**Background**
Warehouses with one or two racked halls are short of drivers for late shifts. They want a truck that carries pallets between floor and rack by itself, and that a seated driver can take over when something goes wrong. The buyer of this design is a specialist maker of warehouse trucks who sells through dealers. The product is an autonomous reach truck forklift.

**Goals**
- Carry 1,600 kg at a 600 mm load centre, and set it down at 5.7 m.
- Handle 800 x 1,200 mm pallets to EN 13698-1, entered from the 800 mm side, and turn with one in a 3.3 m aisle that includes 200 mm of clearance.
- Pick up pallets that stand up to 50 mm off to one side.
- Lift at 0.3 m/s with full load and travel at 8 km/h. Climb short 5% ramps, laden.
- Move 20 pallets an hour for 6 hours between charges.

**Constraints**
- Doorways are 3.2 m high. The truck may be 1.5 m wide and weigh 4.5 t ready to work.
- The supply is 48 V, with about 18 kW of motors in all. The battery comes in a DIN 43531 tray of 1,223 x 283 x 784 mm. Sites have 48 V, 80 A chargers.
- Dealers' forks fit ISO 2328 class 2A.
- ISO 3691-4 applies to driverless operation and ISO 6292 to the brakes.
- Use is indoors, on dry, level concrete.
- Volume is 200 trucks a year. Works cost should stay under 50,000 euros, for a dealer price near 90,000.
- The maker cuts and welds steel. Its press brake folds up to 1.2 m, and it has no press tools.

**Design reasoning**

**What the aisle, the door and the rack ask**

Laden, the truck weighs about 5.5 t, or 54 kN. The payload is 15.7 kN. Its centre lies 850 mm ahead of the mast rails, so it bends the mast with 13.3 kN·m. Carriage and forks make that about 14 kN·m, at any height.

The aisle sets the reach stroke. With the forks out, the pallet's front corners swing 1.51 m from the load axle. The rear swings 1.70 m, and 0.2 m is clearance: 3.41 m, which is too wide. With the mast drawn in 515 mm the corners swing 1.02 m, and the aisle is 2.92 m.

**Main choices**

| Question | Chosen | Alternative, and why it loses |
|---|---|---|
| How the forks reach | The whole mast rolls along the legs | A scissor linkage on the carriage puts the load 515 mm further from the rails: 21.4 kN·m of payload moment instead of 13.3 |
| Mast | Three stages | Two stages under a 3.2 m door have about 2.6 m of stroke each, so the forks stop near 5.3 m |
| Drive | Upright motor on the chassis over a gearbox that steers | A motor that turns with the wheel needs heavy cables that flex and limit the steering angle |
| Tilt and side shift | One pair of hoses and a diverter valve on the carriage | Two pairs need two more reeved lines and a wider pulley; the cost aim decides |

The battery stands across the truck, between cab and mast. Its 750 kg act 0.91 m behind the load axle and give 680 kg·m, half of the payload's 1,370 kg·m with the mast out. This keeps ballast out of the mass limit.

The legs are 900 mm apart, so an 800 mm pallet rides low between them.

**A mast that folds to 2.83 m**

The free-lift ram raises the carriage 2,100 mm by chains. Two rams then raise the middle stage 2,120 mm, and chains raise the inner stage as far again. From 70 mm, the forks reach 6,410 mm.

The rails are channels 150 mm deep with a 15 mm web. Each has a section modulus of 111 cm³. The lift rams push 175 mm behind the rails, which raises the moment in the middle stage to about 20 kN·m: 10 kN·m in each rail, or 90 MPa in the plain section. The track bars' welds and the flange under a roller have yet to be worked out, for fatigue too. At full lift the guide rollers of each stage are still 500 mm apart and carry up to 20 kN each; the smaller ones are rated at 70 kN static. Rail bending alone moves the forks up to 100 mm forward at the top (ML²/2EI, over 6 m).

Four leaf chains of 100 kN do the lifting. A stage chain carries about 10.9 kN.

**What each axis needs and gets**

Stage masses are estimates. Ram forces are at the 145 bar relief setting.

| Axis | Needs | Gets |
|---|---|---|
| Drive | 54 kN x 7% x 0.172 m = 650 N·m on a 5% ramp | 405 N·m rated, 900 peak |
| Steer | 0.5 x 23 kN x 0.04 m = 460 N·m, standing, unladen with the mast in | 323 N·m rated, 650 peak |
| Reach | 3.2 t on the same ramp, 2.2 kN | 18 kN |
| Free lift | 1,950 kg, 19 kN at the carriage | 27.9 kN |
| Main lift | 4,700 kg as the rams feel it, 46 kN | 56.9 kN |
| Tilt | 15.7 kN x 0.695 m, plus forks: 11.5 kN·m | 21.6 kN·m |
| Side shift | friction, about 7 kN | 12.7 kN |

The free lift needs less pressure than the main lift, about 99 bar against 117. It therefore goes first on a shared line.

The pump delivers about 45 l/min, which lifts the forks at 0.38 m/s. At 117 bar that is 8.8 kW of oil power from an 11 kW motor.

With the mast out and laden, each load wheel carries 23 kN. Its axle is 50 mm thick where it enters the leg, 58 mm from the wheel's middle: 109 MPa, without the notch of its shoulder and weld, which needs a fatigue sum. The front reach rollers then carry about 27 kN each, against 90 kN static.

**Finding and meeting the pallet**

A camera head hangs below fork level on two rods, so that it sees past a carried load. When the forks come down, a striker on the reach carriage pushes it up. Side shift of 80 mm each way corrects the truck's position. The forks measure 570 mm over their edges, for the 600 mm between a pallet's outer blocks.

**Made by cutting and welding**

At 200 a year, and with no press tools, nearly everything is plate and bar. Moulds are kept for three covers.

| Pieces | Material | Process |
|---|---|---|
| Chassis, legs, guard, carriages | S355 | cut from plate, some rolled, welded |
| Mast rails, reach tracks | S355; the rails stand for rolled profiles of 25MnV | sawn from stock; track bars welded on, then milled |
| Hoods, cabinet, tank, brackets | S235 | cut, folded or sawn |
| Body panels | DC01 | cut and rolled |
| Mast braces | cast steel | sand-cast |
| Ring gear, pinion, sheaves | C45 | turned or cut, teeth hobbed, hardened |
| Tilt shaft, pins, sheave axle | 42CrMo4 | turned, or sawn and ground |
| Console, deck | HDPE | rotomoulded |
| Lidar cap | ABS | injection moulded |
| Line pulleys, rod guide | acetal | turned, sawn |

Some details follow from this. The rubbing strips are longer than the press brake, so their lips are welded flats. Bores that must line up, such as the tilt shaft's seats in its two arms, are drilled after welding.

Motors, gearbox, slewing bearing, cylinders, valves, rollers, chains, wheels, forks, battery, sensors and seat are bought.

**Cables and hoses**

No cable crosses the steered head, so it turns all round. An energy chain follows the reach. The three lines to the carriage run over pulleys in the same way as the chains, so their length stays constant. They bend at R68.

The battery feeds the inverter through a 500 A plug, a 425 A fuse and a 500 A contactor.

**Assembly and service**

1. Weld and paint the chassis; fit the load wheels.
2. Fit reach cylinder, electrics, tank, pump and the complete drive unit.
3. Fit cab, sensors and roof equipment; slide the battery in from the side.
4. Roll the reach carriage in from the leg tips.
5. Slide the inner stage into the middle one from below, bolt on the lower tie, and lower both into the outer rails.
6. Put in the outer head rollers with pins from outside, then hang carriage, tilt frame and forks.

Four screws free the hatch over fuses and contactor. Side play of the mast is set with a key while the stages stay in place. The chains have 60 mm of adjustment.

**Check against the brief**

- 1,600 kg at 600 mm: met for the rams, with 23% in hand on the main lift; mast welds, rail flanges and wheel axles to be worked out for fatigue, and stability to be tested.
- 5.7 m lift: met, 6.41 m.
- 3.3 m aisle: met, 2.92 m.
- 50 mm offset: met, 80 mm each way.
- Lift and travel speed: met, 0.38 m/s, and 9.4 km/h with the scanner leading.
- 5% ramp: met with the mast in, at peak torque, so for short ramps only.
- 20 pallets an hour for 6 hours: to be tested. The battery's 22.3 kWh allow 3.7 kW on average.
- 3.2 m door: met, 2.83 m with mast and forks down.
- 1.5 m width: met, 1.32 m, or 1.39 m with the forks shifted right.
- 4.5 t: met, about 3.9 t.
- 48 V and about 18 kW: met, 6.5 + 11 + 0.6 kW.
- Battery tray, charger and fork class: met. A full charge takes about six hours.
- ISO 6292: to be tested. The brakes give 10.5 kN with the mast in, 19% of the laden weight, against 17.4% asked. With it out, the drive wheel grips with only about 3.9 kN of its brake's 5.2 (friction 0.5), so the test at 0.3 m/s must cover that too.
- ISO 3691-4: not yet met. The scanners and the screen below come first, then the tests.
- Cost: not costed; bought parts and shop hours must be priced against the 50,000 euros. Plate weldments, the single pump and the diverter serve it.

Trade-offs, all of them still open:

- The safety scanner looks to the rear, so by itself the truck only creeps forks first, at 0.3 m/s. That can still crush someone against a rack, so each leg tip must get a safety scanner; its fit in the 105 mm between load wheel and pallet, with the mast out, and its view past a low pallet have to be worked out, and the pair adds to the works cost.
- There is no screen between cab and mast. The stages pass 105 mm from the deck and 29 mm from the battery's shelf. A clear screen from the shelf's front edge and the hood's top to the roof must keep the driver's hands out, with the front sounder moved ahead of it; the view of the forks through it has to be tried. Its shape and fixings have to be worked out: with the mast in, the hoses on the mast come 23 mm behind the shelf's front edge, and the roof's edge runs back 135 mm toward its corners.
- With the mast out and laden, the drive wheel carries only about 7.7 kN, so long moves need the mast in. The safety controller holds the truck to 0.3 m/s while the mast is out, with a driver aboard too. It reads reach and lift from two-channel encoders, as a fault in a single channel could let the truck drive off at full speed; the stability and brake tests have to set the speed for each lift height.
- Shifted more than 47 mm, the fork frame is too wide for the gap between the legs and must be centred before it goes down or, if it went down with the mast right out, before the mast draws in. An interlock on the shift sensor must see to this; the model shows none yet.

**People within reach of mast and forks**

Two of the six stop buttons sit on the outer mast, one on either side and 1.2 m up, because the other four are all at the cab, out of reach from the fork end. Their leads join the mast cable.

The model that follows has neither the scanners at the leg tips nor the screen yet. Both hold up its release, with a driver or without.

design.py (build123d, millimetres) builds the pieces and their assembly, and ends with product, the parts list, where each made piece names the folder of its shop programs. Its other words: bodies: what moves as one, the first standing still; joins: how the copies of a body hold; joints: a tree, each at 0 in the pose drawn; stops: copies that meet at the end of a range; loops: pins that close a linkage; couples: gears, screws, belts and cables; followers: pushed along until they touch; rolls: how it runs on the floor; cables: drawn only; order: each copy with the way it comes from, and how far; show: about six seconds of the product at work; along: threaded on before the wire is fixed; carries: the load of its use; yearly: how many are made in a year; spec: the ratings, loads, sizes and flows of such a product; drives: what moves each axis; tools: tool points with their payload; unit: two parts of one bought reducer or screw. Part 1 of 6:

FILE: design.py
"""Autonomous 1.6 t reach truck with a three-stage mast.

x points to the truck's right, y toward the forks, z up. Plates of a weldment share the truck's datum;
turned pieces and small units have their own.
"""

from collections import namedtuple
from functools import cache
from math import acos, cos, degrees, pi, radians, sin, sqrt, tan

from build123d import *


# Body in plan: a short flat, a crown, a corner, then the straight side
HALF_WIDTH = 635
REAR_Y = -8
CROWN_X, CROWN_R, CROWN_ANGLE = 287, 2000, 9
CORNER_R = 160
PANEL_T, FRAME_T, BAND_T, WALL_T = 2, 12, 15, 6
INSIDE = PANEL_T + FRAME_T
INNER_X = HALF_WIDTH - INSIDE
BASE_X = INNER_X + BAND_T

# Chassis
BELLY_Z, BASE_Z, BAND_Z = 55, 115, 255
BAND_END_Y = 214
BULKHEAD_Y, CAB_Y = 525, 545
SHELF_Z, SHELF_T, SHELF_END_Y = 1162, 10, 846
TRAY_Z, TRAY_T = 315, 15
SILL_Z, FLOOR_Z, FLOOR_T = 528, 500, 8
WELL_R = 195  # room for the steered wheel
PAD_AT, PAD_D, PAD_H = (570, 240), 90, 25
STRIP_T, STRIP_Z, STRIP_END_Y, STRIP_LIP = 3, 120, 1510, (10, 6)
STRIP_SCREW_Y, STRIP_PITCH, STRIP_SCREWS = 228, 128, 10
DOOR_T, DOOR_END_Y = 3, 912
DOOR_X = HALF_WIDTH - DOOR_T
DOOR_STUD_Y, DOOR_STUD_SPREAD = 875, 300
HOOD_X, HOOD_Z, HOOD_T = 430, 1425, 3
END_T, END_FLANGE, END_SCREW = 6, 38, 24  # the folded walls under the hood and the roof box
HOOD_MIDDLE, HOOD_WAY = 530, (480, CAB_Y, 1215)
VENT_L, VENT_H, VENT_PITCH, VENT_ROWS = 84, 13, 105, (1178, 1203)
BATTERY = (1223, 283, 784)  # DIN 43531 C tray
BATTERY_Y = 550
LEG_WAY = (606, 200)  # the wheel brakes' leads enter the legs here
CHARGE_WAY = (580, 788, SHELF_Z)
TERMINALS = ((480, 600), (640, 750), 40)  # the battery's terminal box
# Bars on the tray and blocks under the shelf box the battery in, so that it stays put in a tip-over
BATTERY_STOP, BATTERY_STOP_X, STOP_BOLTS, HOLD_DOWN, HOLD_DOWN_AT, HOLD_DOWN_GAP = (18, 280, 28), 622, 5, 50, (500, 805), 5
LEDGE, HATCH_X, HATCH_Y, HATCH_GAP = (45, 50), -249, 360, 2  # a hatch in the floor lies over the fuses and the contactor

# Legs and load wheels
LEG_GAP = 900
CHANNEL = (170, 50, 20)  # depth, flange and wall of the reach track
REACH_Z = 160
WEB_X, WEB_T, LEG_END_Y, LEG_TOP_END_Y, LEG_SKIN = LEG_GAP // 2 + CHANNEL[1], 25, 1725, 1448, 10
AXLE_Y, WHEEL_D, WHEEL_W, WHEEL_X, TREAD = 1600, 300, 100, 533, 13
AXLE_Z = WHEEL_D / 2
WHEEL_BEARING = (50, 90, 20)  # 6210
BEARING_X, BEARING_SPAN = 545, 55
WHEEL_BRAKE_R, WHEEL_BRAKE_W, HUB_R, DISC_AT = 115, 50, 57, (20, 32)  # a brake inside each load wheel
FENDER_T = 6
FENDER = [(LEG_TOP_END_Y, 249), (1535, 312, 130), (1665, 312, 130), (1740, 246)]  # the shifter plate passes its tip when reached out, shifted and tilted down

# Guard; places along the body's outline are measured from the middle of the rear
POST_S, POST_Y, POST_Z = 532, 204, 2203
WINDOW_S, WINDOW_Z = (565, 655), (1622, 2010)
SIDE_Z = 1322
BEAM_Z, ROOF_Z, ROOF_T = 2100, 2180, 6
ROOF_FRONT = [(617, 495), (300, 630, 1200), (-300, 630, 1200), (-617, 495)]
RIB_X = (-400, 0, 340)
SEAM_X = (-79, -49)
PANEL_END_Y = 543
RIGHT_SWOOP = [(SEAM_X[1], 505), (0, 507), (50, 514), (125, 530), (200, 556), (280, 591), (370, 645), (450, 705), (500, 745), (535, 774), (570, 809), (605, 848),
               (640, 885), (675, 922), (710, 955), (745, 990), (790, 1036), (835, 1080), (880, 1114), (930, 1139), (1000, 1156), (1095, 1163)]
PANEL_STUDS = [(300, 560), (480, 760), (420, 1050)]
END_STUD_X, END_STUD_Z = (-15, -97), 400

# Drive unit
STEER_Y = 205
DRIVE_WHEEL_D, DRIVE_WHEEL_W = 343, 114
DRIVE_Z = DRIVE_WHEEL_D / 2
GEAR_RATIO, STEER_REDUCER = 17.96, 25.83
MODULE, RING_TEETH, PINION_TEETH, BACKLASH = 3, 100, 17, 0.2
PINION_X = MODULE * (RING_TEETH + PINION_TEETH) / 2
GRINDING = 0.2  # comes off each face of the three plates that the slewing bearing is clamped between
RING_T, SHIM_T, PLATE_T = (stock - 2 * GRINDING for stock in (25, 8, 25))
SLEW, SLEW_BOLTS, SLEW_SUNK = (115, 240, 28), 12, 8.6
REGISTER, PILOT_PLAY = 4, 0.07  # the outer ring's seat in the drive plate, and the play of every pilot on the steering axis
SPLINE_PLAY = 0.15  # a side, between motor and gearbox: the three pilots in between leave 0.11
MOTOR_Z = 485
PLATE_Z = MOTOR_Z - PLATE_T
SLEW_Z = PLATE_Z + REGISTER - SLEW[2]
RING_Z = SLEW_Z - SHIM_T - RING_T
STEERING_PILOT, STEERING_FLANGE = 60, 12
INDEX_AT = (0, STEER_Y + 134)  # a switch finds straight ahead by a hole in the ring gear
MOTOR_D, MOTOR_L, MOTOR_PILOT, MOTOR_SHAFT = 190, 230, 182, 25
BRAKE_Z, BRAKE_D, BRAKE_H = MOTOR_Z + MOTOR_L, 150, 50
IDLER_X = -95
BEARER_X, BEARER_T = (-225, 255), 25
LEDGE_X = (-INNER_X, BEARER_X[0] - LEDGE[0])
GUARD_Y, GUARD_T = 84, 3
PINION_BORE, PINION_W, KEY = 20, 32, 6
PINION_Z, KEYWAY = RING_Z - 4, PINION_BORE / 2 + 2.8

# Hydraulics
PUMP_AT, PUMP_STAND_Z, BUFFER_H, PUMP_PLATE_T = (440, 255), 375, 30, 8
BUFFERS, BUFFER_STUD = (90, 80), 20
PUMP_Z = PUMP_STAND_Z + BUFFER_H + PUMP_PLATE_T
# The tank holds 23.6 l and is filled with 21.5; the rams take 12.8, which leaves 165 mm of oil over the suction port
TANK_AT, TANK, TANK_Z, LID_T = (440, 446), (300, 150, 4), 700, 15
TANK_FLOOR_Z, LID_Z = BASE_Z + LID_T, TANK_Z + LID_T
SUCTION_AT, NIPPLE = (TANK_AT[0], TANK_AT[1] - TANK[1] / 2, TANK_FLOOR_Z + 28), (40, 32, 22)
FILTER_AT, FILTER_D, FILLER_AT, DRAIN_AT = (465, 422), 64, (555, 405), (480, 446)
PORT_PITCH, PORT_L = 1.5, 14  # M20 x 1.5 ports, ISO 9974
VALVE_X, VALVE_Z, VALVE_PITCH = 70, 520, 55
PIN_D, LUG_T, EYE_W = 25, 15, 30
LUG_X, PIN_R = EYE_W / 2 + 1, PIN_D / 2 - 0.03

# Reach carriage
REACH_IN, REACH_OUT = 455, 60
SOLE_Z, SOLE_T = 60, 25
FOOT_Z = SOLE_Z + SOLE_T
CHEEK_X, CHEEK_T, CHEEK_Z = 405, 40, 430
REACH_Y = (1025, 1400, 1640)  # tail, step and nose
REACH_ROLLER_Y = (1073, 1598)
KEY_WAY = (10, 14)  # a key reaches the front side pads from inside the mast, through the outer rail and the mast seat
RAM_X, RAM_PIN_Y = -265, (120, 1280)
STRIKER_Z, STRIKER_X = 335, (505, 665)  # its blade lies outside the shifter's path
# An energy chain lies on its side between bulkhead and carriage, in a C that opens and shuts with the reach
LOOP_X, LOOP_Y, LOOP_Z, LOOP_R, LOOP_FOOT = (-60, 0), (600, 1250), (192, 280), 97, 55
LOOP_BOW, HOSE_Z, LINES_Z = 141, 217, 245

# Mast
RAIL = (150, 45, 15)
RAIL_Y = 1545
RAIL_REAR, RAIL_FRONT = RAIL_Y - RAIL[0] // 2, 1590
RAIL_GAP = 5
OUTER_X = 310
MIDDLE_X = OUTER_X - RAIL[1] - RAIL_GAP
INNER_RAIL_X = MIDDLE_X - RAIL[1] - RAIL_GAP
CARRIAGE_X = INNER_RAIL_X - RAIL[1] - RAIL_GAP
MIDDLE_Z, INNER_Z, MAST_Z, HEAD_Z = 90, 135, 2810, 2830
# Each stage runs on a roller at its own foot and on one in the head of the stage around it, 500 apart at full lift
MIDDLE_ROLLER_Z, INNER_ROLLER_Z = 148, 172
OUTER_HEAD_Z, MIDDLE_HEAD_Z = 2770, 2795
# Two bars on the back of a rail are the head roller's track; a rolled I-section has them in one
TRACK_BAR, TRACK_Z, HEAD_TRACK = (30, 12), (240, MAST_Z), 90
TRACK_ROOT, TRACK_STOCK = 2, 2  # the root face of a bar's weld, and what is milled off its track after welding
ROLLER_PLAY, STUB_D, SPIGOT_D = 0.8, 35, 25
ROLLER_HUB, ROLLER_SHIM = (7, 27), 1
SIDE_ROOM, SIDE_PLAY, STUB_END = 35, 0.2, 32  # from a stub's foot to the web opposite; a screwed pad in the stub sets the play there
HEAD_PIN_SEAT, HEAD_PIN_L, HEAD_PIN_GROOVE = 40, 51, 35
STAGE_STROKE, FREE_STROKE, LIFTED = 2120, 1050, 570
STOP, OVERRUN = (50, 20), 15  # blocks that keep the inner stage in the middle one, and that take the carriage when its chains have stretched
INNER_TIE_Z = 2605
# The middle stage's lower tie is a U of plate, whose belly dips into the reach carriage's sole; three bolts a side hold 1,270 N m by friction
TIE_LUG, MIDDLE_TIE_T, MIDDLE_TIE_Z, TIE_BOLT_Z = (35, 16), 25, (64, INNER_Z - OVERRUN, 305), (115, 200, 285)
MIDDLE_TIE_Y, TIE_BOLT_X, BELLY_X = RAIL_REAR - TIE_LUG[1] - MIDDLE_TIE_T, MIDDLE_X - RAIL[1] / 2, 235
STIFFENER_T, STIFFENER_Y = 15, 1410
STIFFENER_X = OUTER_X + STIFFENER_T
MAST_STOP_AT, MAST_STOP_SPAN = (1520, 1200), 84  # a stop button on either side of the outer mast
TIE_Z, TIE_T, TIE_Y = 2510, 40, 1262
LIFT_AT, LIFT_ROD, LIFT_BARREL = (235, 1370), 50, 82
HEAD_T, HEAD_Y, HEAD_R, SKIRT_X, SKIRT_Z, COUNTERSINK = 25, 1264, 12, -186, 2745, 26.9
HEAD_SPAN = (SKIRT_X - 6, 300)
HEAD_PAD_Z, PAD_X, PAD_ROOT = HEAD_Z - HEAD_T - 60, (MIDDLE_X - LIFT_ROD, MIDDLE_X), 15
SHEAVE_PIN, SHEAVE_BORE, SHEAVE_BEARING_W = 30, 55, 34  # NNF 5006
SHEAVE_R, SHEAVE_W, SHEAVE_SPAN, SHEAVE_Z, CHAIN_Y = 48, 44, 49, 2685, 1445
KEEP = 3  # between a chain or hose and the keeper over it
CHAIN_PITCH, CHAIN_W, CHAIN_H = 15.875, 32, 15  # leaf chain LH1066 of 100 kN; ISO 4347 asks for a tread of five pitches, and it has 80 mm
CHAIN_STUD, CHAIN_SET = 24, 25  # a screwed end, and the thread that stands above the outer tie
TAKE_UP, CHAIN_LUG, CHAIN_LUG_Z = 75, (35, 44, 40), 420  # each chain has an end with 60 of thread above its nut: over 2% of its length, and more than two pitches
FREE_Y, FREE_ROD, FREE_BARREL, FREE_CHAIN_X = 1395, 70, 95, 70
INNER_FOOT_Z, STEADY_Z, FREE_TOP_Z = INNER_Z + 25, 1150, 1320
FOOT_RELIEF = (45, 20, 25)  # half width, depth and radius of the recess in the inner foot that lets the tilt lugs down to the carriage's stops
LIFT_ENCODER_AT = (110, MIDDLE_TIE_Y - 9, INNER_FOOT_Z)  # its screw heads pass behind the middle tie
TIE_BAR_Y, GUSSET_Y, LINE_CLAMP_Z = (1330, 1342), 1382, 420
FREE_HEAD_Z = FREE_TOP_Z + 145 + LIFTED / 2
PULLEY_AT = (48, 2685)
# The reeved lines bend at R68: 8.5 diameters of the mast cable, and more than the R51 that the free lift's thermoplastic DN10 hose asks
REEVE_R, REEVE_W, LINE_D, MAST_CABLE_D, FEED_D, LINE_PITCH = 68, 38, 10, 8, 16, 12
HEAD_PULLEY_AT, FEED_PULLEY_AT = ((x, 1349, HEAD_Z - HEAD_T - KEEP - REEVE_R - d / 2) for x, d in ((-160, LINE_D), (160, FEED_D)))
RAM_PULLEY_X = -FREE_CHAIN_X - SHEAVE_SPAN / 2 - 0.4 - REEVE_W / 2
RAM_WAY = (141, FREE_Y - REEVE_R - 11)  # the outer tie and the head let the ram's pulley pass
BUNDLE_AT, FEED_AT = ((x, 1289, TIE_Z) for x, _, _ in (HEAD_PULLEY_AT, FEED_PULLEY_AT))
LINE_CLAMP_AT, LINE_SCREW_X = (RAM_PULLEY_X, TIE_BAR_Y[1] + 8, LINE_CLAMP_Z), 26
CROSSHEAD_Z, CHAIN_KEEPER = FREE_HEAD_Z + SHEAVE_R + CHAIN_H / 2 + KEEP, (20, 15)

# Fork carriage
CARRIAGE_T, CARRIAGE_Y = 25, (1488, 1630)
CARRIAGE_ROLLER_Z = (765, 1060, 1230)
# Two dogs on the carriage meet the inner tie 10 past full free lift, while the top rollers are still 40 inside the rails
DOG_TOP = INNER_TIE_Z - 10 - (2 * FREE_STROKE - LIFTED)
DOG_Y, DOG_Z, DOG_BORE = (CARRIAGE_Y[0] - 15, CARRIAGE_Y[0] + 15), (DOG_TOP - 80, DOG_TOP), (18, 11)
SHAFT_AT, SHAFT_D, SHAFT_HALF = (1700, 1290), 50, 468
SHAFT_PLAY = 0.3  # five bushes in welded bosses share the shaft
BOSS_L, BOSS_D, BOSS_SPIGOT, BUSH_D, BUSH_L = 70, 80, 70, 55, 40
MIDDLE_HANGER_T, MIDDLE_BOSS_L = 40, 50  # a third hanger puts most of the load between the carriage's bushes
DOG_DEPTH = 8  # the shaft's two screws enter holes in it
ANCHOR_Z, ANCHOR_T = 830, 25
ANCHOR_PINS = [(side * 85, 1565, ANCHOR_Z + 20) for side in (1, -1)]  # they take the tilt cylinder's thrust
TILT_Z, TILT_PIN_Y, TILT_RANGE = 762, (1478, 1682), (-2, 4)
PIN_AT = [(RAM_X, y, REACH_Z) for y in RAM_PIN_Y] + [(0, y, TILT_Z) for y in TILT_PIN_Y]
ARM_X, ARM_T = CARRIAGE_X - CARRIAGE_T + BOSS_L + 1, 40  # the arms take the shift cylinder's thrust across their thickness
SLIDE_BAR_HALF, SLIDE_BAR_Y, SLIDE_BAR_Z = 430, (1679, 1709), (690, 735)
GREASE_AT = [(x, SLIDE_BAR_Y[0], 712) for x in (-117, 117)]
SHIFT, SHIFT_AT, SHIFT_EYE_X = 80, (1680, 950), 106
SHIFTER_HOOK_X, SHIFTER_HOOK_T = ARM_X + ARM_T + SHIFT + 10, 25  # at full shift a hook stays clear of the weld at the arm's foot
FINGER_T, FINGER_L = 10, 15  # a hook's finger behind the slide bar; it passes the mast seat with the tilt cylinder right in
FRAME_Y, BAR_Y, FORK_Y = 1715, 1735, 1755
BAR_Z, CARRIAGE_H, BAR_H, BAR_HALF = 671, 407, 100, 415  # ISO 2328 class 2A
LIP_W, LIP_ANGLE, HOOK_DEPTH = 15.5, 20, 12  # ISO 2328 class 2A: the land and the flank of the bars' lips
BAR_SET = 25  # the shifter plate's edges stand back from the lips, so that a 6 fillet lies 7 clear of the hooks
LOCK_Y = FORK_Y - 9
HANGER_X = BAR_HALF - 25
FORK, FORK_X, FORK_DROP = (100, 40, 1150), 235, 76  # 570 over the forks, for the 600 between the outer blocks of an EN 13698-1 pallet
NOTCH_X, NOTCH_W, NOTCH_DEPTH = (FORK_X - 60, FORK_X, FORK_X + 60), 16.4, 10
REST_X, REST_T, REST_W, REST_Z = 450, 12, 40, (925, 1338, 1744)
REST_CORNER, REST_R = 85, 36
SLAT_X = (-290, -175, 175, 290)
HOUSING_AT, HOUSING, HOUSING_Z = (603, 1715), (100, 140, 3), (925, 1764)
HEAD_X, HEAD_BOTTOM = 604, 459
ROD_X, ROD_Y, ROD_D, ROD_Z = (HEAD_X - 22, HEAD_X + 22), 1700, 10, (HEAD_BOTTOM, 1272)
CLAMP_Z, CLAMP_T, GUIDE_Z, YOKE_T = 732, 12, 1207, 10
SWITCH_AT, SWITCH_PITCH = (572, 1664), 1  # M12 x 1 proximity switch
MAGNET = (12, 5)  # in the guide, 21 over the switch with the forks right down
SIGHT = (80, 80)  # the camera looks through this notch in the housing's front while it is stowed
SENSOR_HEAD = ((HEAD_X - 35, HEAD_X + 35), (1687, 1777), (HEAD_BOTTOM, HEAD_BOTTOM + 106))
MOUTH_Y, MOUTH_Z, CUTTER_R = 1722, (HEAD_BOTTOM + 17, HEAD_BOTTOM + 63), 9
WELL, WELL_DEPTH = ((HEAD_X - 26, HEAD_X + 26), (1711, 1769)), 38
DROP_CAMERA_Y, FOOT_H = 1750, 8
BALL_FEET = [(HEAD_X + u, y, HEAD_BOTTOM) for u in (27, -27) for y in (1718, 1756)]

# Cab
SEAT_BOX_X, SEAT_BOX_Y, SEAT_PLATE_Z, SEAT_Z = -125, 100, 773, 854
SEAT_POST_AT, SEAT_RAIL_Y, SEAT_BOLT_X = (454, 95), (165, 435), (-30, 280)
SEAT_RIB, SEAT_RIB_Z = (15, 8, 340), 555
SEAT_Y, SEAT_RAIL_X = (90, 498), (SEAT_BOLT_X[0] - 35, SEAT_BOLT_X[1] + 35)
CONSOLE_Y, CONSOLE_Z, SHELL_T = (130, 515), 962, 9
DASH_AT, DASH_ANGLE = (-290, 1390), 34
HANDWHEEL_Y, HANDWHEEL_D, DISPLAY_Y = 235, 190, 435
DRIVE_PIN_AT = (0, 11, 16)
KNEE_Y = (200, 515)
# With the mast right in, its stages pass 29 from the shelf and 105 from the deck: ISO 13854 asks 25 for a finger and 100 for a hand
DECK_Y, DECK_TAB_X, DECK_TAB_T = (BULKHEAD_Y, 770), (-520, 340), 4
LEVER_AT = (-268, 650, 1232)
CABINET_X, CABINET_Y, CABINET_Z = (390, 505, 570), (75, 420), 1456
STRAP_Z, STRAP_H = (1586, 1787, 1919), 34
SCREEN_X, SCREEN_AT = INNER_X + 2, (360, 1711)
BUTTON_Z, BUTTON_Y, PANEL_HOLE = 1544, (278, 383, 432), 22.5  # 22 mm control station cut-out
STOP_X = 447
DECK_SLOPE = ((-360, 1232), (-500, 1322))
LEFT_STOP_AT, CAB_STOP_Y, STOP_SCREW_SPAN = (-617, 650, 1245), 590, 60
PEDAL_X, PEDAL_Y, FLOOR_WAY = -400, (170, 300, 430), (-555, 338)

# Roof equipment
BOX_X, BOX_Y, BOX_Z = (-531, -100), (78, 479), 2286
PEDESTAL_AT, LIDAR_AT = (270, 218), (268, 150)
LIDAR_Z = (2297, 2302, 2409, 2414, 2472)  # column, flange, box, deck and cap
LIDAR_FLANGE, LIDAR_FOOT_T = ((204, 346), (96, 316)), 3
CAP_VENT, CAP_VENT_Z = (68, 4), 2430
CAMERA_PIVOT, INDEX_R = 85, 14
CAMERA_TILT, SPOT_TILT, OVERHEAD_TILT = 35, 35, -55  # the spot's patch lies on the floor 3.2 m ahead of the scanner
CAMERAS = [(128, 55, 0), (585, 430, 90), (-585, 430, -90)]
SPOT_AT, OVERHEAD_AT = (-47, 72), (28, 36)
SOUNDER_Z = 2040
SOUNDERS = [(253, 92), (-330, 560)]
LAMP_Z = 2245
REAR_LAMP_X, SIDE_LAMP_Y, RIGHT_LAMP_AT, FRONT_LAMP_AT = -205, 120, (585, 325), (200, 225)
LAMP_TAB_T = 4
ROOF_TAB = ((540, 600), (492, 497), 2092)  # a spare bracket under the roof
ANTENNA_AT = (-462, 110)
KNEE_WAY, BOX_WAY, CABINET_WAY = (-555, 400, CONSOLE_Z), (BOX_X[0], 400, 2196), (CABINET_X[0], 240, 2149)  # cable ways
ROOF_WAYS, HOUSING_WAY = [(*point, ROOF_Z - ROOF_T) for point in (PEDESTAL_AT, (-180, 240))], (HOUSING_AT[0] - HOUSING[0] / 2, 1725, 1150)
BOARD_AT, BOARD, BOARD_HOLES, BOARD_T = (530, 695), (160, 110), (75, 50), 1.6
BOARD_BOX, BOX_WALL, BOX_LID, BOX_BOSS, PILLAR_H = (190, 140, 76), 3, 6, 10, 10
BOARD_Z, GLAND_AT = SHELF_Z + BOX_BOSS + PILLAR_H, (HOOD_WAY[0], BOARD_AT[1] - BOARD_BOX[1] / 2, HOOD_WAY[2])
# The board's leads: their diameters, and their places in the gland
BOARD_LEADS = {"supply": (8, -7, 6), "control": (8, 2, 9), "sense": (5, 10, 3), "valves": (8, -8, -4), "contactor": (5, 1, -1), "brake": (5, -1, -10), "right wheel": (5, 9, -4), "left wheel": (5, 6, -10)}
SOCKETS = {"supply": (-62, -45), "control": (-31, -45), "valves": (14, -45), "contactor": (41, -45), "brake": (53, -45), "wheels": (65, -45), "sense": (-4, 46)}

UP, DOWN, RIGHT, LEFT, AHEAD, BACK = (0, 0, 1), (0, 0, -1), (1, 0, 0), (-1, 0, 0), (0, 1, 0), (0, -1, 0)
CUT = Mode.SUBTRACT
PITCH = {3: 0.5, 4: 0.7, 5: 0.8, 6: 1, 8: 1.25, 10: 1.5, 12: 1.75, 16: 2, 20: 2.5}
CLEARANCE = {3: 3.4, 4: 4.5, 4.2: 5, 5: 5.5, 6: 6.6, 8: 9, 10: 11, 12: 13.5, 16: 17.5}
DASH = Plane((DASH_AT[0], 0, DASH_AT[1]), (cos(radians(DASH_ANGLE)), 0, -sin(radians(DASH_ANGLE))), (sin(radians(DASH_ANGLE)), 0, cos(radians(DASH_ANGLE))))


# Features


def edges_through(points, closed=True):
    """Lines through points (u, v); a third number rounds that corner."""
    spans = []
    for k, point in enumerate(points):
        here = Vector(point[:2])
        if len(point) == 2:
            spans.append((here, None, here))
            continue
        back, on = ((Vector(points[i % len(points)][:2]) - here).normalized() for i in (k - 1, k + 1))
        half, r = radians(back.get_angle(on)) / 2, point[2]
        spans.append((here + back * (r / tan(half)), here + (back + on).normalized() * (r / sin(half) - r), here + on * (r / tan(half))))
    edges = []
    for k, (start, middle, end) in enumerate(spans):
        if middle is not None:
            edges.append(Edge.make_three_point_arc(start, middle, end))
        following = spans[(k + 1) % len(spans)][0]
        if (closed or k + 1 < len(spans)) and (following - end).length > 1e-5:
            edges.append(Edge.make_line(end, following))
    return edges


def outline(points):
    return Face(Wire(edges_through(points)))


def oblong(u0, u1, v0, v1, r=0):
    return [(u, v, r) if r else (u, v) for u, v in ((u0, v0), (u1, v0), (u1, v1), (u0, v1))]


def mirrored(half):
    return [*half, *[(-p[0], *p[1:]) for p in reversed(half)]]


def strip(path, t):
    """The section of a bent sheet: path is one face, the other lies t to its left."""
    other = []
    for k, point in enumerate(path):
        here = Vector(point[:2])
        ways = [(Vector(b[:2]) - Vector(a[:2])).normalized() for a, b in zip(path[max(k - 1, 0):], path[max(k - 1, 0) + 1:k + 2])]
        normals = [Vector(-w.Y, w.X) for w in ways]
        moved = here + (normals[0] + normals[-1]) * (t / (1 + normals[0].dot(normals[-1])))
        turn = 1 if ways[0].cross(ways[-1]).Z > 0 else -1
        other.append((moved.X, moved.Y, *[r - turn * t for r in point[2:]]))
    return [*path, *reversed(other)]


def plate(axis, start, end, points, mode=Mode.ADD):
    """Extrudes an outline along x (points are y, z), y (x, z) or z (x, y)."""
    plane, way = {"x": (Plane.YZ.offset(start), RIGHT), "y": (Plane.XZ.offset(-start), AHEAD), "z": (Plane.XY.offset(start), UP)}[axis]
    extrude(plane * (points if isinstance(points, Face) else outline(points)), end - start, dir=way, mode=mode)


def block(x0, x1, y0, y1, z0, z1, mode=Mode.ADD):
    plate("z", z0, z1, oblong(x0, x1, y0, y1), mode)


def rods(d, starts, way, length, mode=Mode.ADD):
    extrude([Face(Wire.make_circle(d / 2, Plane(start, z_dir=way))) for start in starts], length, dir=way, mode=mode)


def holes(d, starts, way, depth):
    rods(d, starts, way, depth, CUT)


def turned(profile, at=(0, 0, 0), way=UP, mode=Mode.ADD):
    """Revolves a half section (radius, height) about an axis."""
    axis = Plane(at, z_dir=way)
    revolve(Plane(at, axis.x_dir, -axis.y_dir) * outline(profile), Axis(at, way), mode=mode)


def circle_of(count, d, centre, start=0):
    return [(centre[0] + d / 2 * cos(radians(start + 360 * k / count)), centre[1] + d / 2 * sin(radians(start + 360 * k / count)), centre[2]) for k in range(count)]


def grid(centre, du, dv, z):
    return [(centre[0] + u, centre[1] + v, z) for u in (-du, du) for v in (-dv, dv)]


def box_tube(centre, section, z0, z1):
    (x, y), (w, h, wall) = centre, section
    plate("z", z0, z1, oblong(x - w / 2, x + w / 2, y - h / 2, y + h / 2, 2 * wall))
    plate("z", z0, z1, oblong(x - w / 2 + wall, x + w / 2 - wall, y - h / 2 + wall, y + h / 2 - wall, wall), CUT)


def channel(depth, flange, wall):
    return mirrored([(depth / 2, 0), (depth / 2, flange), (depth / 2 - wall, flange), (depth / 2 - wall, wall)])


def gear(teeth):
    """Involute teeth at 20 degrees, one of them on +x."""
    pitch_r = MODULE * teeth / 2
    base, root, tip = pitch_r * cos(radians(20)), pitch_r - 1.25 * MODULE, pitch_r + MODULE
    foot = max(base, root)

    def half_angle(r):
        lean = acos(min(base / r, 1))
        return (pi * MODULE / 2 - BACKLASH) / (2 * pitch_r) + tan(radians(20)) - radians(20) - tan(lean) + lean

    edges = []
    for k in range(teeth):
        def at(r, side, tooth=k):
            angle = 2 * pi * tooth / teeth + side * half_angle(max(r, foot))
            return Vector(r * cos(angle), r * sin(angle))
        for side in (-1, 1):
            edges.append(Edge.make_three_point_arc(*(at(r, side) for r in (foot, (foot + tip) / 2, tip))))
            if foot > root:
                edges.append(Edge.make_line(at(root, side), at(foot, side)))
        edges += [Edge.make_line(at(tip, -1), at(tip, 1)), Edge.make_line(at(root, 1), at(root, -1, k + 1))]
    return Face(Wire(edges))


# The body's outline in plan

CROWN_REACH = CROWN_R * tan(radians(CROWN_ANGLE / 2))
CORNER_REACH = CORNER_R * tan(radians(45 - CROWN_ANGLE / 2))
RUNS = [(CROWN_X - CROWN_REACH, 0), (CROWN_R * radians(CROWN_ANGLE), CROWN_R), ((HALF_WIDTH - CROWN_X) / cos(radians(CROWN_ANGLE)) - CROWN_REACH - CORNER_REACH, 0),
        (CORNER_R * radians(90 - CROWN_ANGLE), CORNER_R), (2000, 0)]
BREAKS = [sum(length for length, _ in RUNS[:k]) for k in range(1, len(RUNS))]


def on_body(s, inset=0):
    """The point s along the outline, inset from the outer skin, and the outward normal there."""
    x, y, heading, left = 0, REAR_Y, 0, abs(s)
    for length, r in RUNS:
        run = min(length, left)
        turn = run / r if r else 0
        chord = 2 * r * sin(turn / 2) if r else run
        x, y, heading, left = x + chord * cos(heading + turn / 2), y + chord * sin(heading + turn / 2), heading + turn, left - run
    side = -1 if s < 0 else 1
    normal = Vector(side * sin(heading), -cos(heading))
    return Vector(side * x, y) - normal * inset, normal


def side_s(y):
    return BREAKS[-1] + y - on_body(BREAKS[-1])[0].Y


def body_edges(s0, s1, inset):
    stops = [s0, *sorted(s for b in BREAKS for s in (b, -b) if s0 < s < s1), s1]
    edges = []
    for a, b in zip(stops, stops[1:]):
        points = [on_body(s, inset)[0] for s in (a, (a + b) / 2, b)]
        straight = (points[0] + points[2] - points[1] * 2).length < 1e-6
        edges.append(Edge.make_line(points[0], points[2]) if straight else Edge.make_three_point_arc(*points))
    return edges


def skin(s0, s1, inset, t):
    """The section of a plate that is rolled to the outline."""
    ends = [Edge.make_line(on_body(s, inset)[0], on_body(s, inset + t)[0]) for s in (s0, s1)]
    return Face(Wire(body_edges(s0, s1, inset) + body_edges(s0, s1, inset + t) + ends))


def within_body(y, inset, front=()):
    """The plan inside the outline, as far as y; front runs on from the right side to the left."""
    s = side_s(y)
    ends = [tuple(on_body(k * s, inset)[0])[:2] for k in (1, -1)]
    return Face(Wire(body_edges(-s, s, inset) + edges_through([ends[0], *front, ends[1]], closed=False)))


def cut_corner(points):
    """Cuts an outline (s, z) square through the rolled right corner."""
    middle = (min(p[0] for p in points) + max(p[0] for p in points)) / 2
    flat = outline([(CORNER_R * tan((p[0] - middle) / CORNER_R), *p[1:]) for p in points])
    sections = []
    for inset in (-30, 40):
        origin, normal = on_body(middle, inset)
        squeeze = Matrix([[1 - inset / CORNER_R, 0, 0, 0], [0, 1, 0, 0], [0, 0, 1, 0]])
        sections.append(Plane(origin, Vector(-normal.Y, normal.X), normal) * flat.transform_geometry(squeeze))
    loft(sections, ruled=True, mode=CUT)


def cut_above(swoop):
    """Trims a rolled panel to a sweeping top edge (s, z)."""
    curve = Edge.make_spline([Vector(p) for p in [(swoop[0][0] - 20, swoop[0][1]), *swoop]])
    sections = []
    for k in range(61):
        s, z, _ = curve.position_at(k / 60)
        origin, normal = on_body(s)
        sections.append(Plane(origin, normal, normal.cross(Vector(UP))) * outline(oblong(-8, 6, z, SIDE_Z)))
    loft(sections, mode=CUT)


# Screws: each set has its standard, its size, and for each screw the point under its head and the way that it points.
# Machine screws are of class 10.9; they and the nuts are set with thread locker.

Screws = namedtuple("Screws", "standard d length places")


def pointing(way, points):
    return [(tuple(point), tuple(way)) for point in points]


def both_sides(way, points):
    return pointing(way, points) + pointing((-way[0], way[1], way[2]), [(-x, y, z) for x, y, z in points])


def on_dash(u, y, lift=0):
    return tuple(DASH.from_local_coords((u, y, lift)))


# Cased units on a flange: the middle of their seat, the way they stand, and length, width and height
Unit = namedtuple("Unit", "at way size")
FLANGE_T, HEAT_PLATE_Z = 7, BASE_Z + 10
UNITS = {
    "Inverter": Unit((-455, 405, HEAT_PLATE_Z), UP, (280, 200, 110)),
    "Steering inverter": Unit((-385, 235, HEAT_PLATE_Z), UP, (130, 100, 60)),
    "Converter": Unit((-530, 235, HEAT_PLATE_Z), UP, (130, 100, 60)),
    "Contactor": Unit((-490, BULKHEAD_Y, 385), BACK, (120, 70, 60)),
    "Main fuse": Unit((-340, BULKHEAD_Y, 385), BACK, (120, 40, 40)),
    "Control fuse": Unit((-400, BULKHEAD_Y, 305), BACK, (80, 40, 40)),
    "Steering fuse": Unit((-520, BULKHEAD_Y, 305), BACK, (80, 40, 40)),
    "Battery plug": Unit((535, BULKHEAD_Y, 965), BACK, (110, 150, 45)),
    "Fuse block": Unit((CABINET_X[0] + 3, 150, 2050), RIGHT, (110, 85, 35)),
    "Computer": Unit((-370, 350, ROOF_Z), UP, (240, 170, 70)),
    "Network switch": Unit((-400, 195, ROOF_Z), UP, (130, 70, 35)),
    "Safety controller": Unit((CABINET_X[0] + 3, 310, 2050), RIGHT, (170, 85, 45)),
    "Radio": Unit((SCREEN_X + 5, 318, 1980), RIGHT, (110, 75, 22)),
    "Diverter valve": Unit((0, 1560, ANCHOR_Z + 20), UP, (120, 60, 60)),
    "Carriage node": Unit((0, 1595, 1165), BACK, (130, 70, 35)),
    "Scanner": Unit((0, -62, 177), UP, (86, 52, 50)),
}


def seat_of(name):
    at, way, _ = UNITS[name]
    return Plane(at, AHEAD if way == RIGHT else RIGHT, way)


def unit_screws(name, d, length, across=(-1, 1)):
    seat, (long, wide, _) = seat_of(name), UNITS[name].size
    points = [seat.from_local_coords((u * (long / 2 - 7), v * (wide / 2 - 12), FLANGE_T)) for u in (-1, 1) for v in across]
    return Screws("ISO4762", d, length, pointing(-seat.z_dir, points))


def camera_seat(x, y, turn=0):
    return Pos(x, y, ROOF_Z) * Rot(0, 0, turn)


CAMERA_SEATS = [camera_seat(*place) for place in (*CAMERAS, SPOT_AT, OVERHEAD_AT)]
(SLOPE_X0, SLOPE_Z0), (SLOPE_X1, SLOPE_Z1) = DECK_SLOPE
DECK_STOPS = [Plane(((SLOPE_X0 + SLOPE_X1) / 2, CAB_STOP_Y, (SLOPE_Z0 + SLOPE_Z1) / 2), AHEAD, (SLOPE_Z1 - SLOPE_Z0, 0, SLOPE_X0 - SLOPE_X1)), Plane(LEFT_STOP_AT, AHEAD, LEFT)]
ENCODER_SEATS = [Plane((245, 1306, TIE_Z), RIGHT, DOWN), Plane(LIFT_ENCODER_AT, RIGHT, UP), Plane((0, CAB_Y, 130), RIGHT, AHEAD)]


def encoder_screws(seat, grip):
    return Screws("ISO4762", 6, grip + 10, pointing(seat.z_dir, [seat.from_local_coords((u, 0, -grip)) for u in (-20, 20)]))


SCREWS = {
    "Strip screw": Screws("ISO7380", 5, 12, both_sides(LEFT, [(BASE_X + STRIP_T, STRIP_SCREW_Y + k * STRIP_PITCH, STRIP_Z - 10) for k in range(STRIP_SCREWS)])),
    "Keeper screw": Screws("ISO7380", 8, 20, both_sides(LEFT, [(BASE_X + 8, y, 278) for y in (600, 880)])),
    "Battery stop bolt": Screws("ISO4762", 10, 40, both_sides(DOWN, [(BATTERY_STOP_X, BATTERY_Y + 25 + 58 * k, TRAY_Z + BATTERY_STOP[2]) for k in range(STOP_BOLTS)])),
    "Hood screw": Screws("ISO7380", 5, 8, pointing(DOWN, [(x, y, HOOD_Z) for x in (465, 595) for y in (CAB_Y + END_SCREW, SHELF_END_Y - END_SCREW)])),
    "Scanner hood screw": Screws("ISO7380", 5, 12, both_sides(LEFT, [(50, -20, z) for z in (162, 210)])),
    "Wheel cap bolt": Screws("ISO4017", 16, 30, both_sides(LEFT, [(BEARING_X + BEARING_SPAN + 28, AXLE_Y, AXLE_Z)])),
    "Wheel brake bolt": Screws("ISO4762", 8, 65, both_sides(LEFT, [(WEB_X + WEB_T + WHEEL_BRAKE_W, y, z) for y, z, _ in grid((AXLE_Y, AXLE_Z), 85, 60, 0)])),
    "Drive plate bolt": Screws("ISO4762", 12, 45, pointing(DOWN, [(x + BEARER_T / 2, y, MOTOR_Z) for x in BEARER_X for y in (85, 280, 375)])),
    "Outer ring bolt": Screws("ISO4762", 8, 35, pointing(UP, circle_of(SLEW_BOLTS, 217, (0, STEER_Y, SLEW_Z + SLEW_SUNK)))),
    "Inner ring bolt": Screws("ISO4762", 8, 65, pointing(DOWN, circle_of(SLEW_BOLTS, 139, (0, STEER_Y, SLEW_Z + SLEW[2] - SLEW_SUNK), 15))),
    "Motor bolt": Screws("ISO4762", 8, 30, pointing(DOWN, circle_of(4, 208, (0, STEER_Y, MOTOR_Z + 12), 45))),
    "Brake bolt": Screws("ISO4762", 6, 60, pointing(DOWN, circle_of(3, 132, (0, STEER_Y, BRAKE_Z + BRAKE_H), 90))),
    "Steering motor bolt": Screws("ISO4762", 8, 30, pointing(DOWN, grid((PINION_X, STEER_Y), 46, 46, MOTOR_Z + STEERING_FLANGE))),
    "Pinion screw": Screws("ISO4762", 8, 20, pointing(UP, [(PINION_X, STEER_Y, PINION_Z - 4)])),
    "Wheel bolt": Screws("ISO4017", 12, 35, pointing(LEFT, [(-5, y, z) for y, z, _ in circle_of(5, 100, (STEER_Y, DRIVE_Z, 0), 90)])),
    "Gear guard screw": Screws("ISO7380", 6, 12, pointing(DOWN, [(x, GUARD_Y - 10, MOTOR_Z + GUARD_T) for x in (-90, 220)])),
    "Pump motor bolt": Screws("ISO4762", 8, 25, pointing(UP, grid(PUMP_AT, 45, 70, PUMP_Z - PUMP_PLATE_T))),
    "Pump bolt": Screws("ISO4762", 10, 35, pointing(UP, [(PUMP_AT[0], PUMP_AT[1] + v, PUMP_Z - 18) for v in (-48, 48)])),
    "Valve bolt": Screws("ISO4762", 8, 80, pointing(AHEAD, [(VALVE_X + u, BULKHEAD_Y - 65, VALVE_Z + 45) for u in (-120, 120)])),
    "Tank screw": Screws("ISO4762", 8, 20, pointing(AHEAD, [(x, TANK_AT[1] + TANK[1] / 2, LID_Z + 60) for x in (365, 575)])),
    "Filter screw": Screws("ISO4762", 6, 20, pointing(DOWN, [(FILTER_AT[0] + u, FILTER_AT[1], LID_Z + 8) for u in (-44, 44)])),
    "Loop screw": Screws("ISO4762", 6, 16, [((sum(LOOP_X) / 2 + u, y + side * (LOOP_FOOT - 6), sum(LOOP_Z) / 2), (0, side, 0)) for y, side in zip(LOOP_Y, (-1, 1)) for u in (-40, 40)]),
    "Middle tie bolt": Screws("ISO10642", 12, 40, pointing(AHEAD, [(side * TIE_BOLT_X, MIDDLE_TIE_Y, z) for side in (1, -1) for z in TIE_BOLT_Z])),
    "Chain keeper screw": Screws("ISO4762", 8, 25, pointing(DOWN, [(x, FREE_Y, CROSSHEAD_Z + CHAIN_KEEPER[1]) for x in (-25, 25)])),
    "Dog screw": Screws("ISO4762", 10, 35, pointing(AHEAD, [(side * (CARRIAGE_X - CARRIAGE_T / 2), DOG_Y[0] + DOG_BORE[1], DOG_Z[0] + v) for side in (1, -1) for v in (15, 50)])),
    "Head pin screw": Screws("ISO4026", 8, 20, both_sides(DOWN, [(STIFFENER_X + 12.5, RAIL_Y, OUTER_HEAD_Z + HEAD_PIN_GROOVE / 2 + 20)])),
    "Heat plate screw": Screws("ISO4762", 6, 20, pointing(DOWN, [(x, y, HEAT_PLATE_Z) for x in (-590, -320) for y in (170, 295)])),
    "Floor screw": Screws("ISO7380", 8, 20, pointing(DOWN, [(x + 33, y, FLOOR_Z + FLOOR_T) for x, ys in zip(LEDGE_X, ((235, 335), (235, 335, 480))) for y in ys])),
    "Hatch screw": Screws("ISO7380", 8, 20, pointing(DOWN, [(x + 11, y, FLOOR_Z + FLOOR_T) for x in LEDGE_X for y in (HATCH_Y + 15, 505)])),
    "Pedal screw": Screws("ISO4762", 6, 12, pointing(DOWN, [(PEDAL_X + u, y, FLOOR_Z + FLOOR_T + 4) for y in PEDAL_Y for u in (-105, 105)])),
    "Seat wall screw": Screws("ISO4762", 8, 12, pointing(DOWN, [(SEAT_BOX_X - 22, y, FLOOR_Z + FLOOR_T + 4) for y in (150, 470)])),
    "Seat plate screw": Screws("ISO4762", 8, 20, pointing(DOWN, [(x, BULKHEAD_Y - 12.5, SEAT_PLATE_Z + 6) for x in (0, 240)])),
    "Seat post bolt": Screws("ISO4762", 12, 50, pointing(DOWN, [(*SEAT_POST_AT, SEAT_PLATE_Z + 32)])),
    "Seat bolt": Screws("ISO4762", 8, 16, pointing(UP, [(x, y, SEAT_Z - 3) for x in SEAT_BOLT_X for y in SEAT_RAIL_Y])),
    "Console screw": Screws("TAPPING", 4.2, 22, pointing(BACK, [(x, BULKHEAD_Y, z) for x, z in ((-555, 1010), (-555, 1120), (-510, 1120))])),
    "Console foot screw": Screws("TAPPING", 4.2, 16, pointing(UP, [(KNEE_WAY[0], y, CONSOLE_Z - 3) for y in (230, 330)])),
    "Knee screw": Screws("ISO7380", 8, 25, pointing(AHEAD, [(-510, KNEE_Y[1], z) for z in (780, 850, 920)])),
    "Deck screw": Screws("TAPPING", 4.2, 16, pointing(BACK, [(x, DECK_Y[1] + DECK_TAB_T, SHELF_Z + v) for x in DECK_TAB_X for v in (30, 100)])),
    "Dash screw": Screws("TAPPING", 4.2, 16, pointing(-DASH.z_dir, [on_dash(0, HANDWHEEL_Y + v, 4) for v in (-42, 42)] + [on_dash(-75, DISPLAY_Y + v, 4) for v in (-58, 58)])),
    "Lever screw": Screws("TAPPING", 4.2, 16, pointing(DOWN, [Vector(LEVER_AT) + (0, v, 4) for v in (-85, 85)])),
    "Deck stop screw": Screws("TAPPING", 4.2, 16, [(tuple(seat.from_local_coords((side * STOP_SCREW_SPAN / 2, 0, 4))), tuple(-seat.z_dir)) for seat in DECK_STOPS for side in (1, -1)]),
    "Handwheel screw": Screws("ISO4762", 5, 12, pointing(-DASH.z_dir, [on_dash(0, HANDWHEEL_Y, 29)])),
    "Knob screw": Screws("ISO4762", 5, 25, pointing(-DASH.z_dir, [on_dash(0, HANDWHEEL_Y - 60, 46)])),
    "Screen screw": Screws("ISO4762", 4, 12, pointing(RIGHT, [(SCREEN_X, y, z) for y, z, _ in grid(SCREEN_AT, 37.5, 37.5, 0)])),  # VESA 75
    "Button box screw": Screws("ISO7380", 5, 20, pointing(RIGHT, [(PANEL_T - HALF_WIDTH, 232, z) for z in (1515, 1570)])),
    "Roof box screw": Screws("ISO7380", 5, 8, pointing(DOWN, [(x, y, BOX_Z) for x in (BOX_X[0] + END_SCREW, BOX_X[1] - END_SCREW) for y in (BOX_Y[0] + 70, BOX_Y[1] - 70)])),
    "Lidar foot screw": Screws("ISO7380", 5, 12, pointing(DOWN, [(x, y, LIDAR_Z[1] + LIDAR_FOOT_T) for x in (214, 336) for y in (110, 140, 272, 302)])),
    "Lidar cap screw": Screws("ISO4762", 5, 8, pointing(DOWN, [(x, y, LIDAR_Z[3] + 3) for x in (205, 331) for y in (120, 316)])),
    "Lidar screw": Screws("ISO4762", 3, 8, pointing(UP, grid(LIDAR_AT, 24, 18, LIDAR_Z[4] - 3))),
    "Camera screw": Screws("ISO4762", 5, 10, [(tuple((seat * Pos(side * 28, 0, CAMERA_PIVOT)).position), tuple(Plane(seat).x_dir * -side)) for seat in CAMERA_SEATS for side in (1, -1)]),
    "Index screw": Screws("ISO4762", 4, 10, [(tuple((seat * Pos(28, 0, CAMERA_PIVOT - INDEX_R)).position), tuple(-Plane(seat).x_dir)) for seat in CAMERA_SEATS]),
    "Sounder screw": Screws("ISO4762", 5, 12, [((x + u, y + 5 * side, SOUNDER_Z + rise), (0, -side, 0)) for (x, y), side, rise in zip(SOUNDERS, (1, -1), (0, 15)) for u in (-18, 18)]),
    "Board screw": Screws("ISO4762", 3, 6, pointing(DOWN, grid(BOARD_AT, *BOARD_HOLES, BOARD_Z + BOARD_T))),
    "Board box screw": Screws("ISO4762", 5, 12, pointing(DOWN, [(BOARD_AT[0] + side * 60, BOARD_AT[1] - side * (BOARD_BOX[1] / 2 + 9), SHELF_Z + 4) for side in (1, -1)])),
    "Board lid screw": Screws("ISO4762", 4, 16, pointing(DOWN, grid(BOARD_AT, BOARD_BOX[0] / 2 - 7, BOARD_BOX[1] / 2 - 7, SHELF_Z + BOARD_BOX[2] + BOX_LID))),
    "Lift foot bolt": Screws("ISO4017", 12, 40, both_sides(UP, [(*LIFT_AT, SOLE_Z)])),
    "Lift head bolt": Screws("ISO10642", 12, 100, both_sides(DOWN, [(*LIFT_AT, HEAD_Z)])),
    "Free lift bolt": Screws("ISO4017", 12, 40, pointing(UP, [(0, FREE_Y, INNER_Z)])),
    "Pin screw": Screws("ISO4026", 6, 12, [((x + LUG_X + LUG_T / 2, y, z + side * (PIN_R + 12)), (0, 0, -side)) for (x, y, z), side in zip(PIN_AT, (1, 1, -1, 1))]),
    "Sheave pin screw": Screws("ISO4026", 8, 16, both_sides(UP, [(LIFT_AT[0], 1410, SHEAVE_Z - SHEAVE_PIN / 2 - 16)])),
    "Pulley bracket screw": Screws("ISO4762", 8, 16, pointing(AHEAD, [(PULLEY_AT[0] + u, RAIL_REAR - 5, 2785) for u in (-24, 24)])),
    "Stub screw": Screws("ISO4762", 8, 20, pointing(RIGHT, [(SKIRT_X - 6, *HEAD_PULLEY_AT[1:])]) + pointing(LEFT, [(6 - SKIRT_X, *FEED_PULLEY_AT[1:])])),
    "Pulley bolt": Screws("ISO4762", 10, 60, pointing(AHEAD, [(PULLEY_AT[0], 1425, PULLEY_AT[1])])),
    "Bundle clamp screw": Screws("ISO4762", 6, 30, pointing(UP, [(x + u, y, z - 20) for x, y, z in (BUNDLE_AT, FEED_AT) for u in (-22, 22)])),
    "Line clamp screw": Screws("ISO4762", 5, 25, pointing(BACK, [(LINE_CLAMP_AT[0] + u, TIE_BAR_Y[1] + 16, LINE_CLAMP_Z) for u in (-LINE_SCREW_X, LINE_SCREW_X)])),
    "Anchor plate bolt": Screws("ISO4762", 12, 40, pointing(DOWN, grid((0, 1565), 85, 40, ANCHOR_Z + 20))),
    "Shaft screw": Screws("ISO4026", 10, 25, both_sides(DOWN, [(ARM_X + ARM_T / 2, SHAFT_AT[0], SHAFT_AT[1] + SHAFT_D / 2 - DOG_DEPTH + 25)])),
    "Wear strip screw": Screws("ISO4762", 5, 35, pointing(AHEAD, [(x, SLIDE_BAR_Y[0], 712) for x in (-165, -70, 70, 165)])),
    "Shift foot bolt": Screws("ISO4762", 8, 50, pointing(RIGHT, [(-ARM_X - ARM_T, SHIFT_AT[0], SHIFT_AT[1] + v) for v in (-14, 14)])),
    "Shift eye bolt": Screws("ISO4762", 16, 45, pointing(BACK, [(SHIFT_EYE_X, BAR_Y, SHIFT_AT[1])])),
    "Fork lock screw": Screws("ISO4026", 16, 35, both_sides(DOWN, [(FORK_X, LOCK_Y, BAR_Z + CARRIAGE_H + 27)])),
    "Backrest bolt": Screws("ISO4762", 12, 30, both_sides(BACK, [(392, FORK_Y + REST_T, z) for z in (995, 1045)])),
    "Guide screw": Screws("ISO7380", 6, 16, pointing(BACK, [(HEAD_X, HOUSING_AT[1] + HOUSING[1] / 2, GUIDE_Z + v) for v in (16, 48)])),
    "Head screw": Screws("ISO4026", 5, 8, pointing(AHEAD, [(x, ROD_Y - ROD_D / 2 - 8, HEAD_BOTTOM + 85) for x in ROD_X])),
    "Yoke screw": Screws("ISO4762", 5, 20, pointing(DOWN, [(x, ROD_Y, ROD_Z[1] + YOKE_T) for x in ROD_X])),

    "Clamp screw": Screws("ISO4026", 5, 10, pointing(BACK, [(x, ROD_Y + ROD_D / 2 + 10, CLAMP_Z - CLAMP_T / 2) for x in ROD_X])),
    "Drop camera screw": Screws("ISO4762", 4, 25, pointing(UP, [(HEAD_X + u, DROP_CAMERA_Y, HEAD_BOTTOM) for u in (-14, 14)])),
    "Stage encoder screw": encoder_screws(ENCODER_SEATS[0], TIE_T),
    "Mast stop screw": Screws("ISO4762", 5, 12, both_sides(LEFT, [(STIFFENER_X + 4, MAST_STOP_AT[0], MAST_STOP_AT[1] + side * MAST_STOP_SPAN / 2) for side in (1, -1)])),
    "Lift encoder screw": encoder_screws(ENCODER_SEATS[1], INNER_FOOT_Z - INNER_Z),
    "Reach encoder screw": encoder_screws(ENCODER_SEATS[2], CAB_Y - BULKHEAD_Y),
    "Inverter screw": unit_screws("Inverter", 6, 16),
    "Steering inverter screw": unit_screws("Steering inverter", 5, 16, (0,)),
    "Converter screw": unit_screws("Converter", 5, 16, (0,)),
    "Contactor screw": unit_screws("Contactor", 6, 16, (0,)),
    "Main fuse screw": unit_screws("Main fuse", 6, 16, (0,)),
    "Control fuse screw": unit_screws("Control fuse", 6, 16, (0,)),
    "Steering fuse screw": unit_screws("Steering fuse", 6, 16, (0,)),
    "Fuse block screw": unit_screws("Fuse block", 3, 10, (0,)),
    "Battery plug screw": unit_screws("Battery plug", 6, 16, (0,)),
    "Computer screw": unit_screws("Computer", 5, 12),
    "Network switch screw": unit_screws("Network switch", 4, 12, (0,)),
    "Safety controller screw": unit_screws("Safety controller", 3, 10, (0,)),
    "Radio screw": unit_screws("Radio", 4, 12, (0,)),
    "Diverter valve screw": unit_screws("Diverter valve", 6, 16, (0,)),
    "Carriage node screw": unit_screws("Carriage node", 5, 16, (0,)),
    "Scanner screw": unit_screws("Scanner", 4, 12, (0,)),
}


def bore_for(name, d, depth, before=0):
    for way in {way for _, way in SCREWS[name].places}:
        holes(d, [Vector(point) - Vector(way) * before for point, w in SCREWS[name].places if w == way], way, depth + before)


def clear(*names):
    """Clearance holes for these sets of screws."""
    for name in names:
        bore_for(name, CLEARANCE[SCREWS[name].d], SCREWS[name].length, 1)


def counterbore(name, d, depth):
    bore_for(name, d, 0, depth)


def countersink(name):
    clear(name)
    for point, way in SCREWS[name].places:
        turned([(0, 0), (COUNTERSINK / 2, 0), (0, COUNTERSINK / 2)], point, way, CUT)


def tap(*names, through=0):
    """Tapped holes: two pitches of thread and three of tap drill past the screw's tip, or so much further right through."""
    for name in names:
        _, d, length, _ = SCREWS[name]
        bore_for(name, d, length + (through or 2 * PITCH[d]), 2)
        if not through:
            bore_for(name, round(d - PITCH[d] + 0.01, 1), length + 5 * PITCH[d])


def pilot(*names):
    """Holes in which tapping screws cut their thread."""
    for name in names:
        bore_for(name, 3.2, SCREWS[name].length + 2)


# Chassis


def make_base_plate():
    with BuildPart() as part:
        plate("z", BELLY_Z, BASE_Z, within_body(BULKHEAD_Y, INSIDE))
        plate("z", BELLY_Z, BASE_Z, mirrored([(WELL_R, -20), (WELL_R, STEER_Y + WELL_R, WELL_R - 5)]), CUT)
        holes(75, [(*DRAIN_AT, BELLY_Z)], UP, BASE_Z - BELLY_Z)
        tap("Heat plate screw")
    return part.part


def make_base_band():
    with BuildPart() as part:
        plate("z", BELLY_Z, BAND_Z, skin(-side_s(BAND_END_Y), side_s(BAND_END_Y), INSIDE - BAND_T, BAND_T))
        holes(16, [(0, REAR_Y - 2, z) for z in (128, 205)], AHEAD, 20)  # cable ways
    return part.part


def make_safety_edge():
    end, inset = side_s(BAND_END_Y - 1), INSIDE - BAND_T - 8
    with BuildPart() as part:
        plate("z", BELLY_Z, BASE_Z, skin(-end, end, inset, 8))
        for s0, s1 in ((-end, -10), (10, end)):  # its bottom lip
            plate("z", BELLY_Z, BELLY_Z + STRIP_LIP[1], skin(s0, s1, inset - 6, 8))
    return part.part


def make_bulkhead():
    with BuildPart() as part:
        plate("y", BULKHEAD_Y, CAB_Y, oblong(-INNER_X, INNER_X, BELLY_Z, SHELF_Z))
        plate("y", BULKHEAD_Y, CAB_Y, oblong(RAM_X - 40, RAM_X + 40, REACH_Z - 40, REACH_Z + 85, 30), CUT)  # the reach cylinder with its ports and a hose
        plate("y", BULKHEAD_Y, CAB_Y, oblong(-165, -95, LOOP_Z[0], LOOP_Z[1], 20), CUT)  # lines to the mast
        plate("y", BULKHEAD_Y, CAB_Y, oblong(450, 605, 1080, 1140, 20), CUT)  # battery cables, clear of its edges
        holes(12, [(x, BULKHEAD_Y, LEG_WAY[1]) for x in (-LEG_WAY[0], 75, LEG_WAY[0])], AHEAD, 20)  # wheel brakes and reach encoder
        holes(12, [point for point, _ in SCREWS["Console screw"].places], AHEAD, 20)  # room for their heads
        tap("Valve bolt", "Contactor screw", "Main fuse screw", "Control fuse screw", "Steering fuse screw", "Battery plug screw", "Tank screw", "Knee screw", "Loop screw", through=12)
        clear("Reach encoder screw")
    return part.part


def make_leg_web():
    (knee_y, knee_z, _), (tip_y, tip_z) = FENDER[2:]
    with BuildPart() as part:
        top = BAND_Z - LEG_SKIN
        plate("x", WEB_X, WEB_X + WEB_T, [(CAB_Y, BELLY_Z), (LEG_END_Y, BELLY_Z, 20), (LEG_END_Y, tip_z + (tip_y - LEG_END_Y) * (knee_z - tip_z) / (tip_y - knee_y)), FENDER[2], FENDER[1], FENDER[0], (LEG_TOP_END_Y, top), (CAB_Y, top)])
        holes(WHEEL_BEARING[0] + 0.5, [(WEB_X, AXLE_Y, AXLE_Z)], RIGHT, WEB_T)
        tap("Wheel brake bolt", through=12)
    return part.part


def make_reach_track():
    with BuildPart() as part:
        plate("y", CAB_Y, LEG_END_Y, [(WEB_X - v, REACH_Z + u) for u, v in channel(*CHANNEL)])
    return part.part
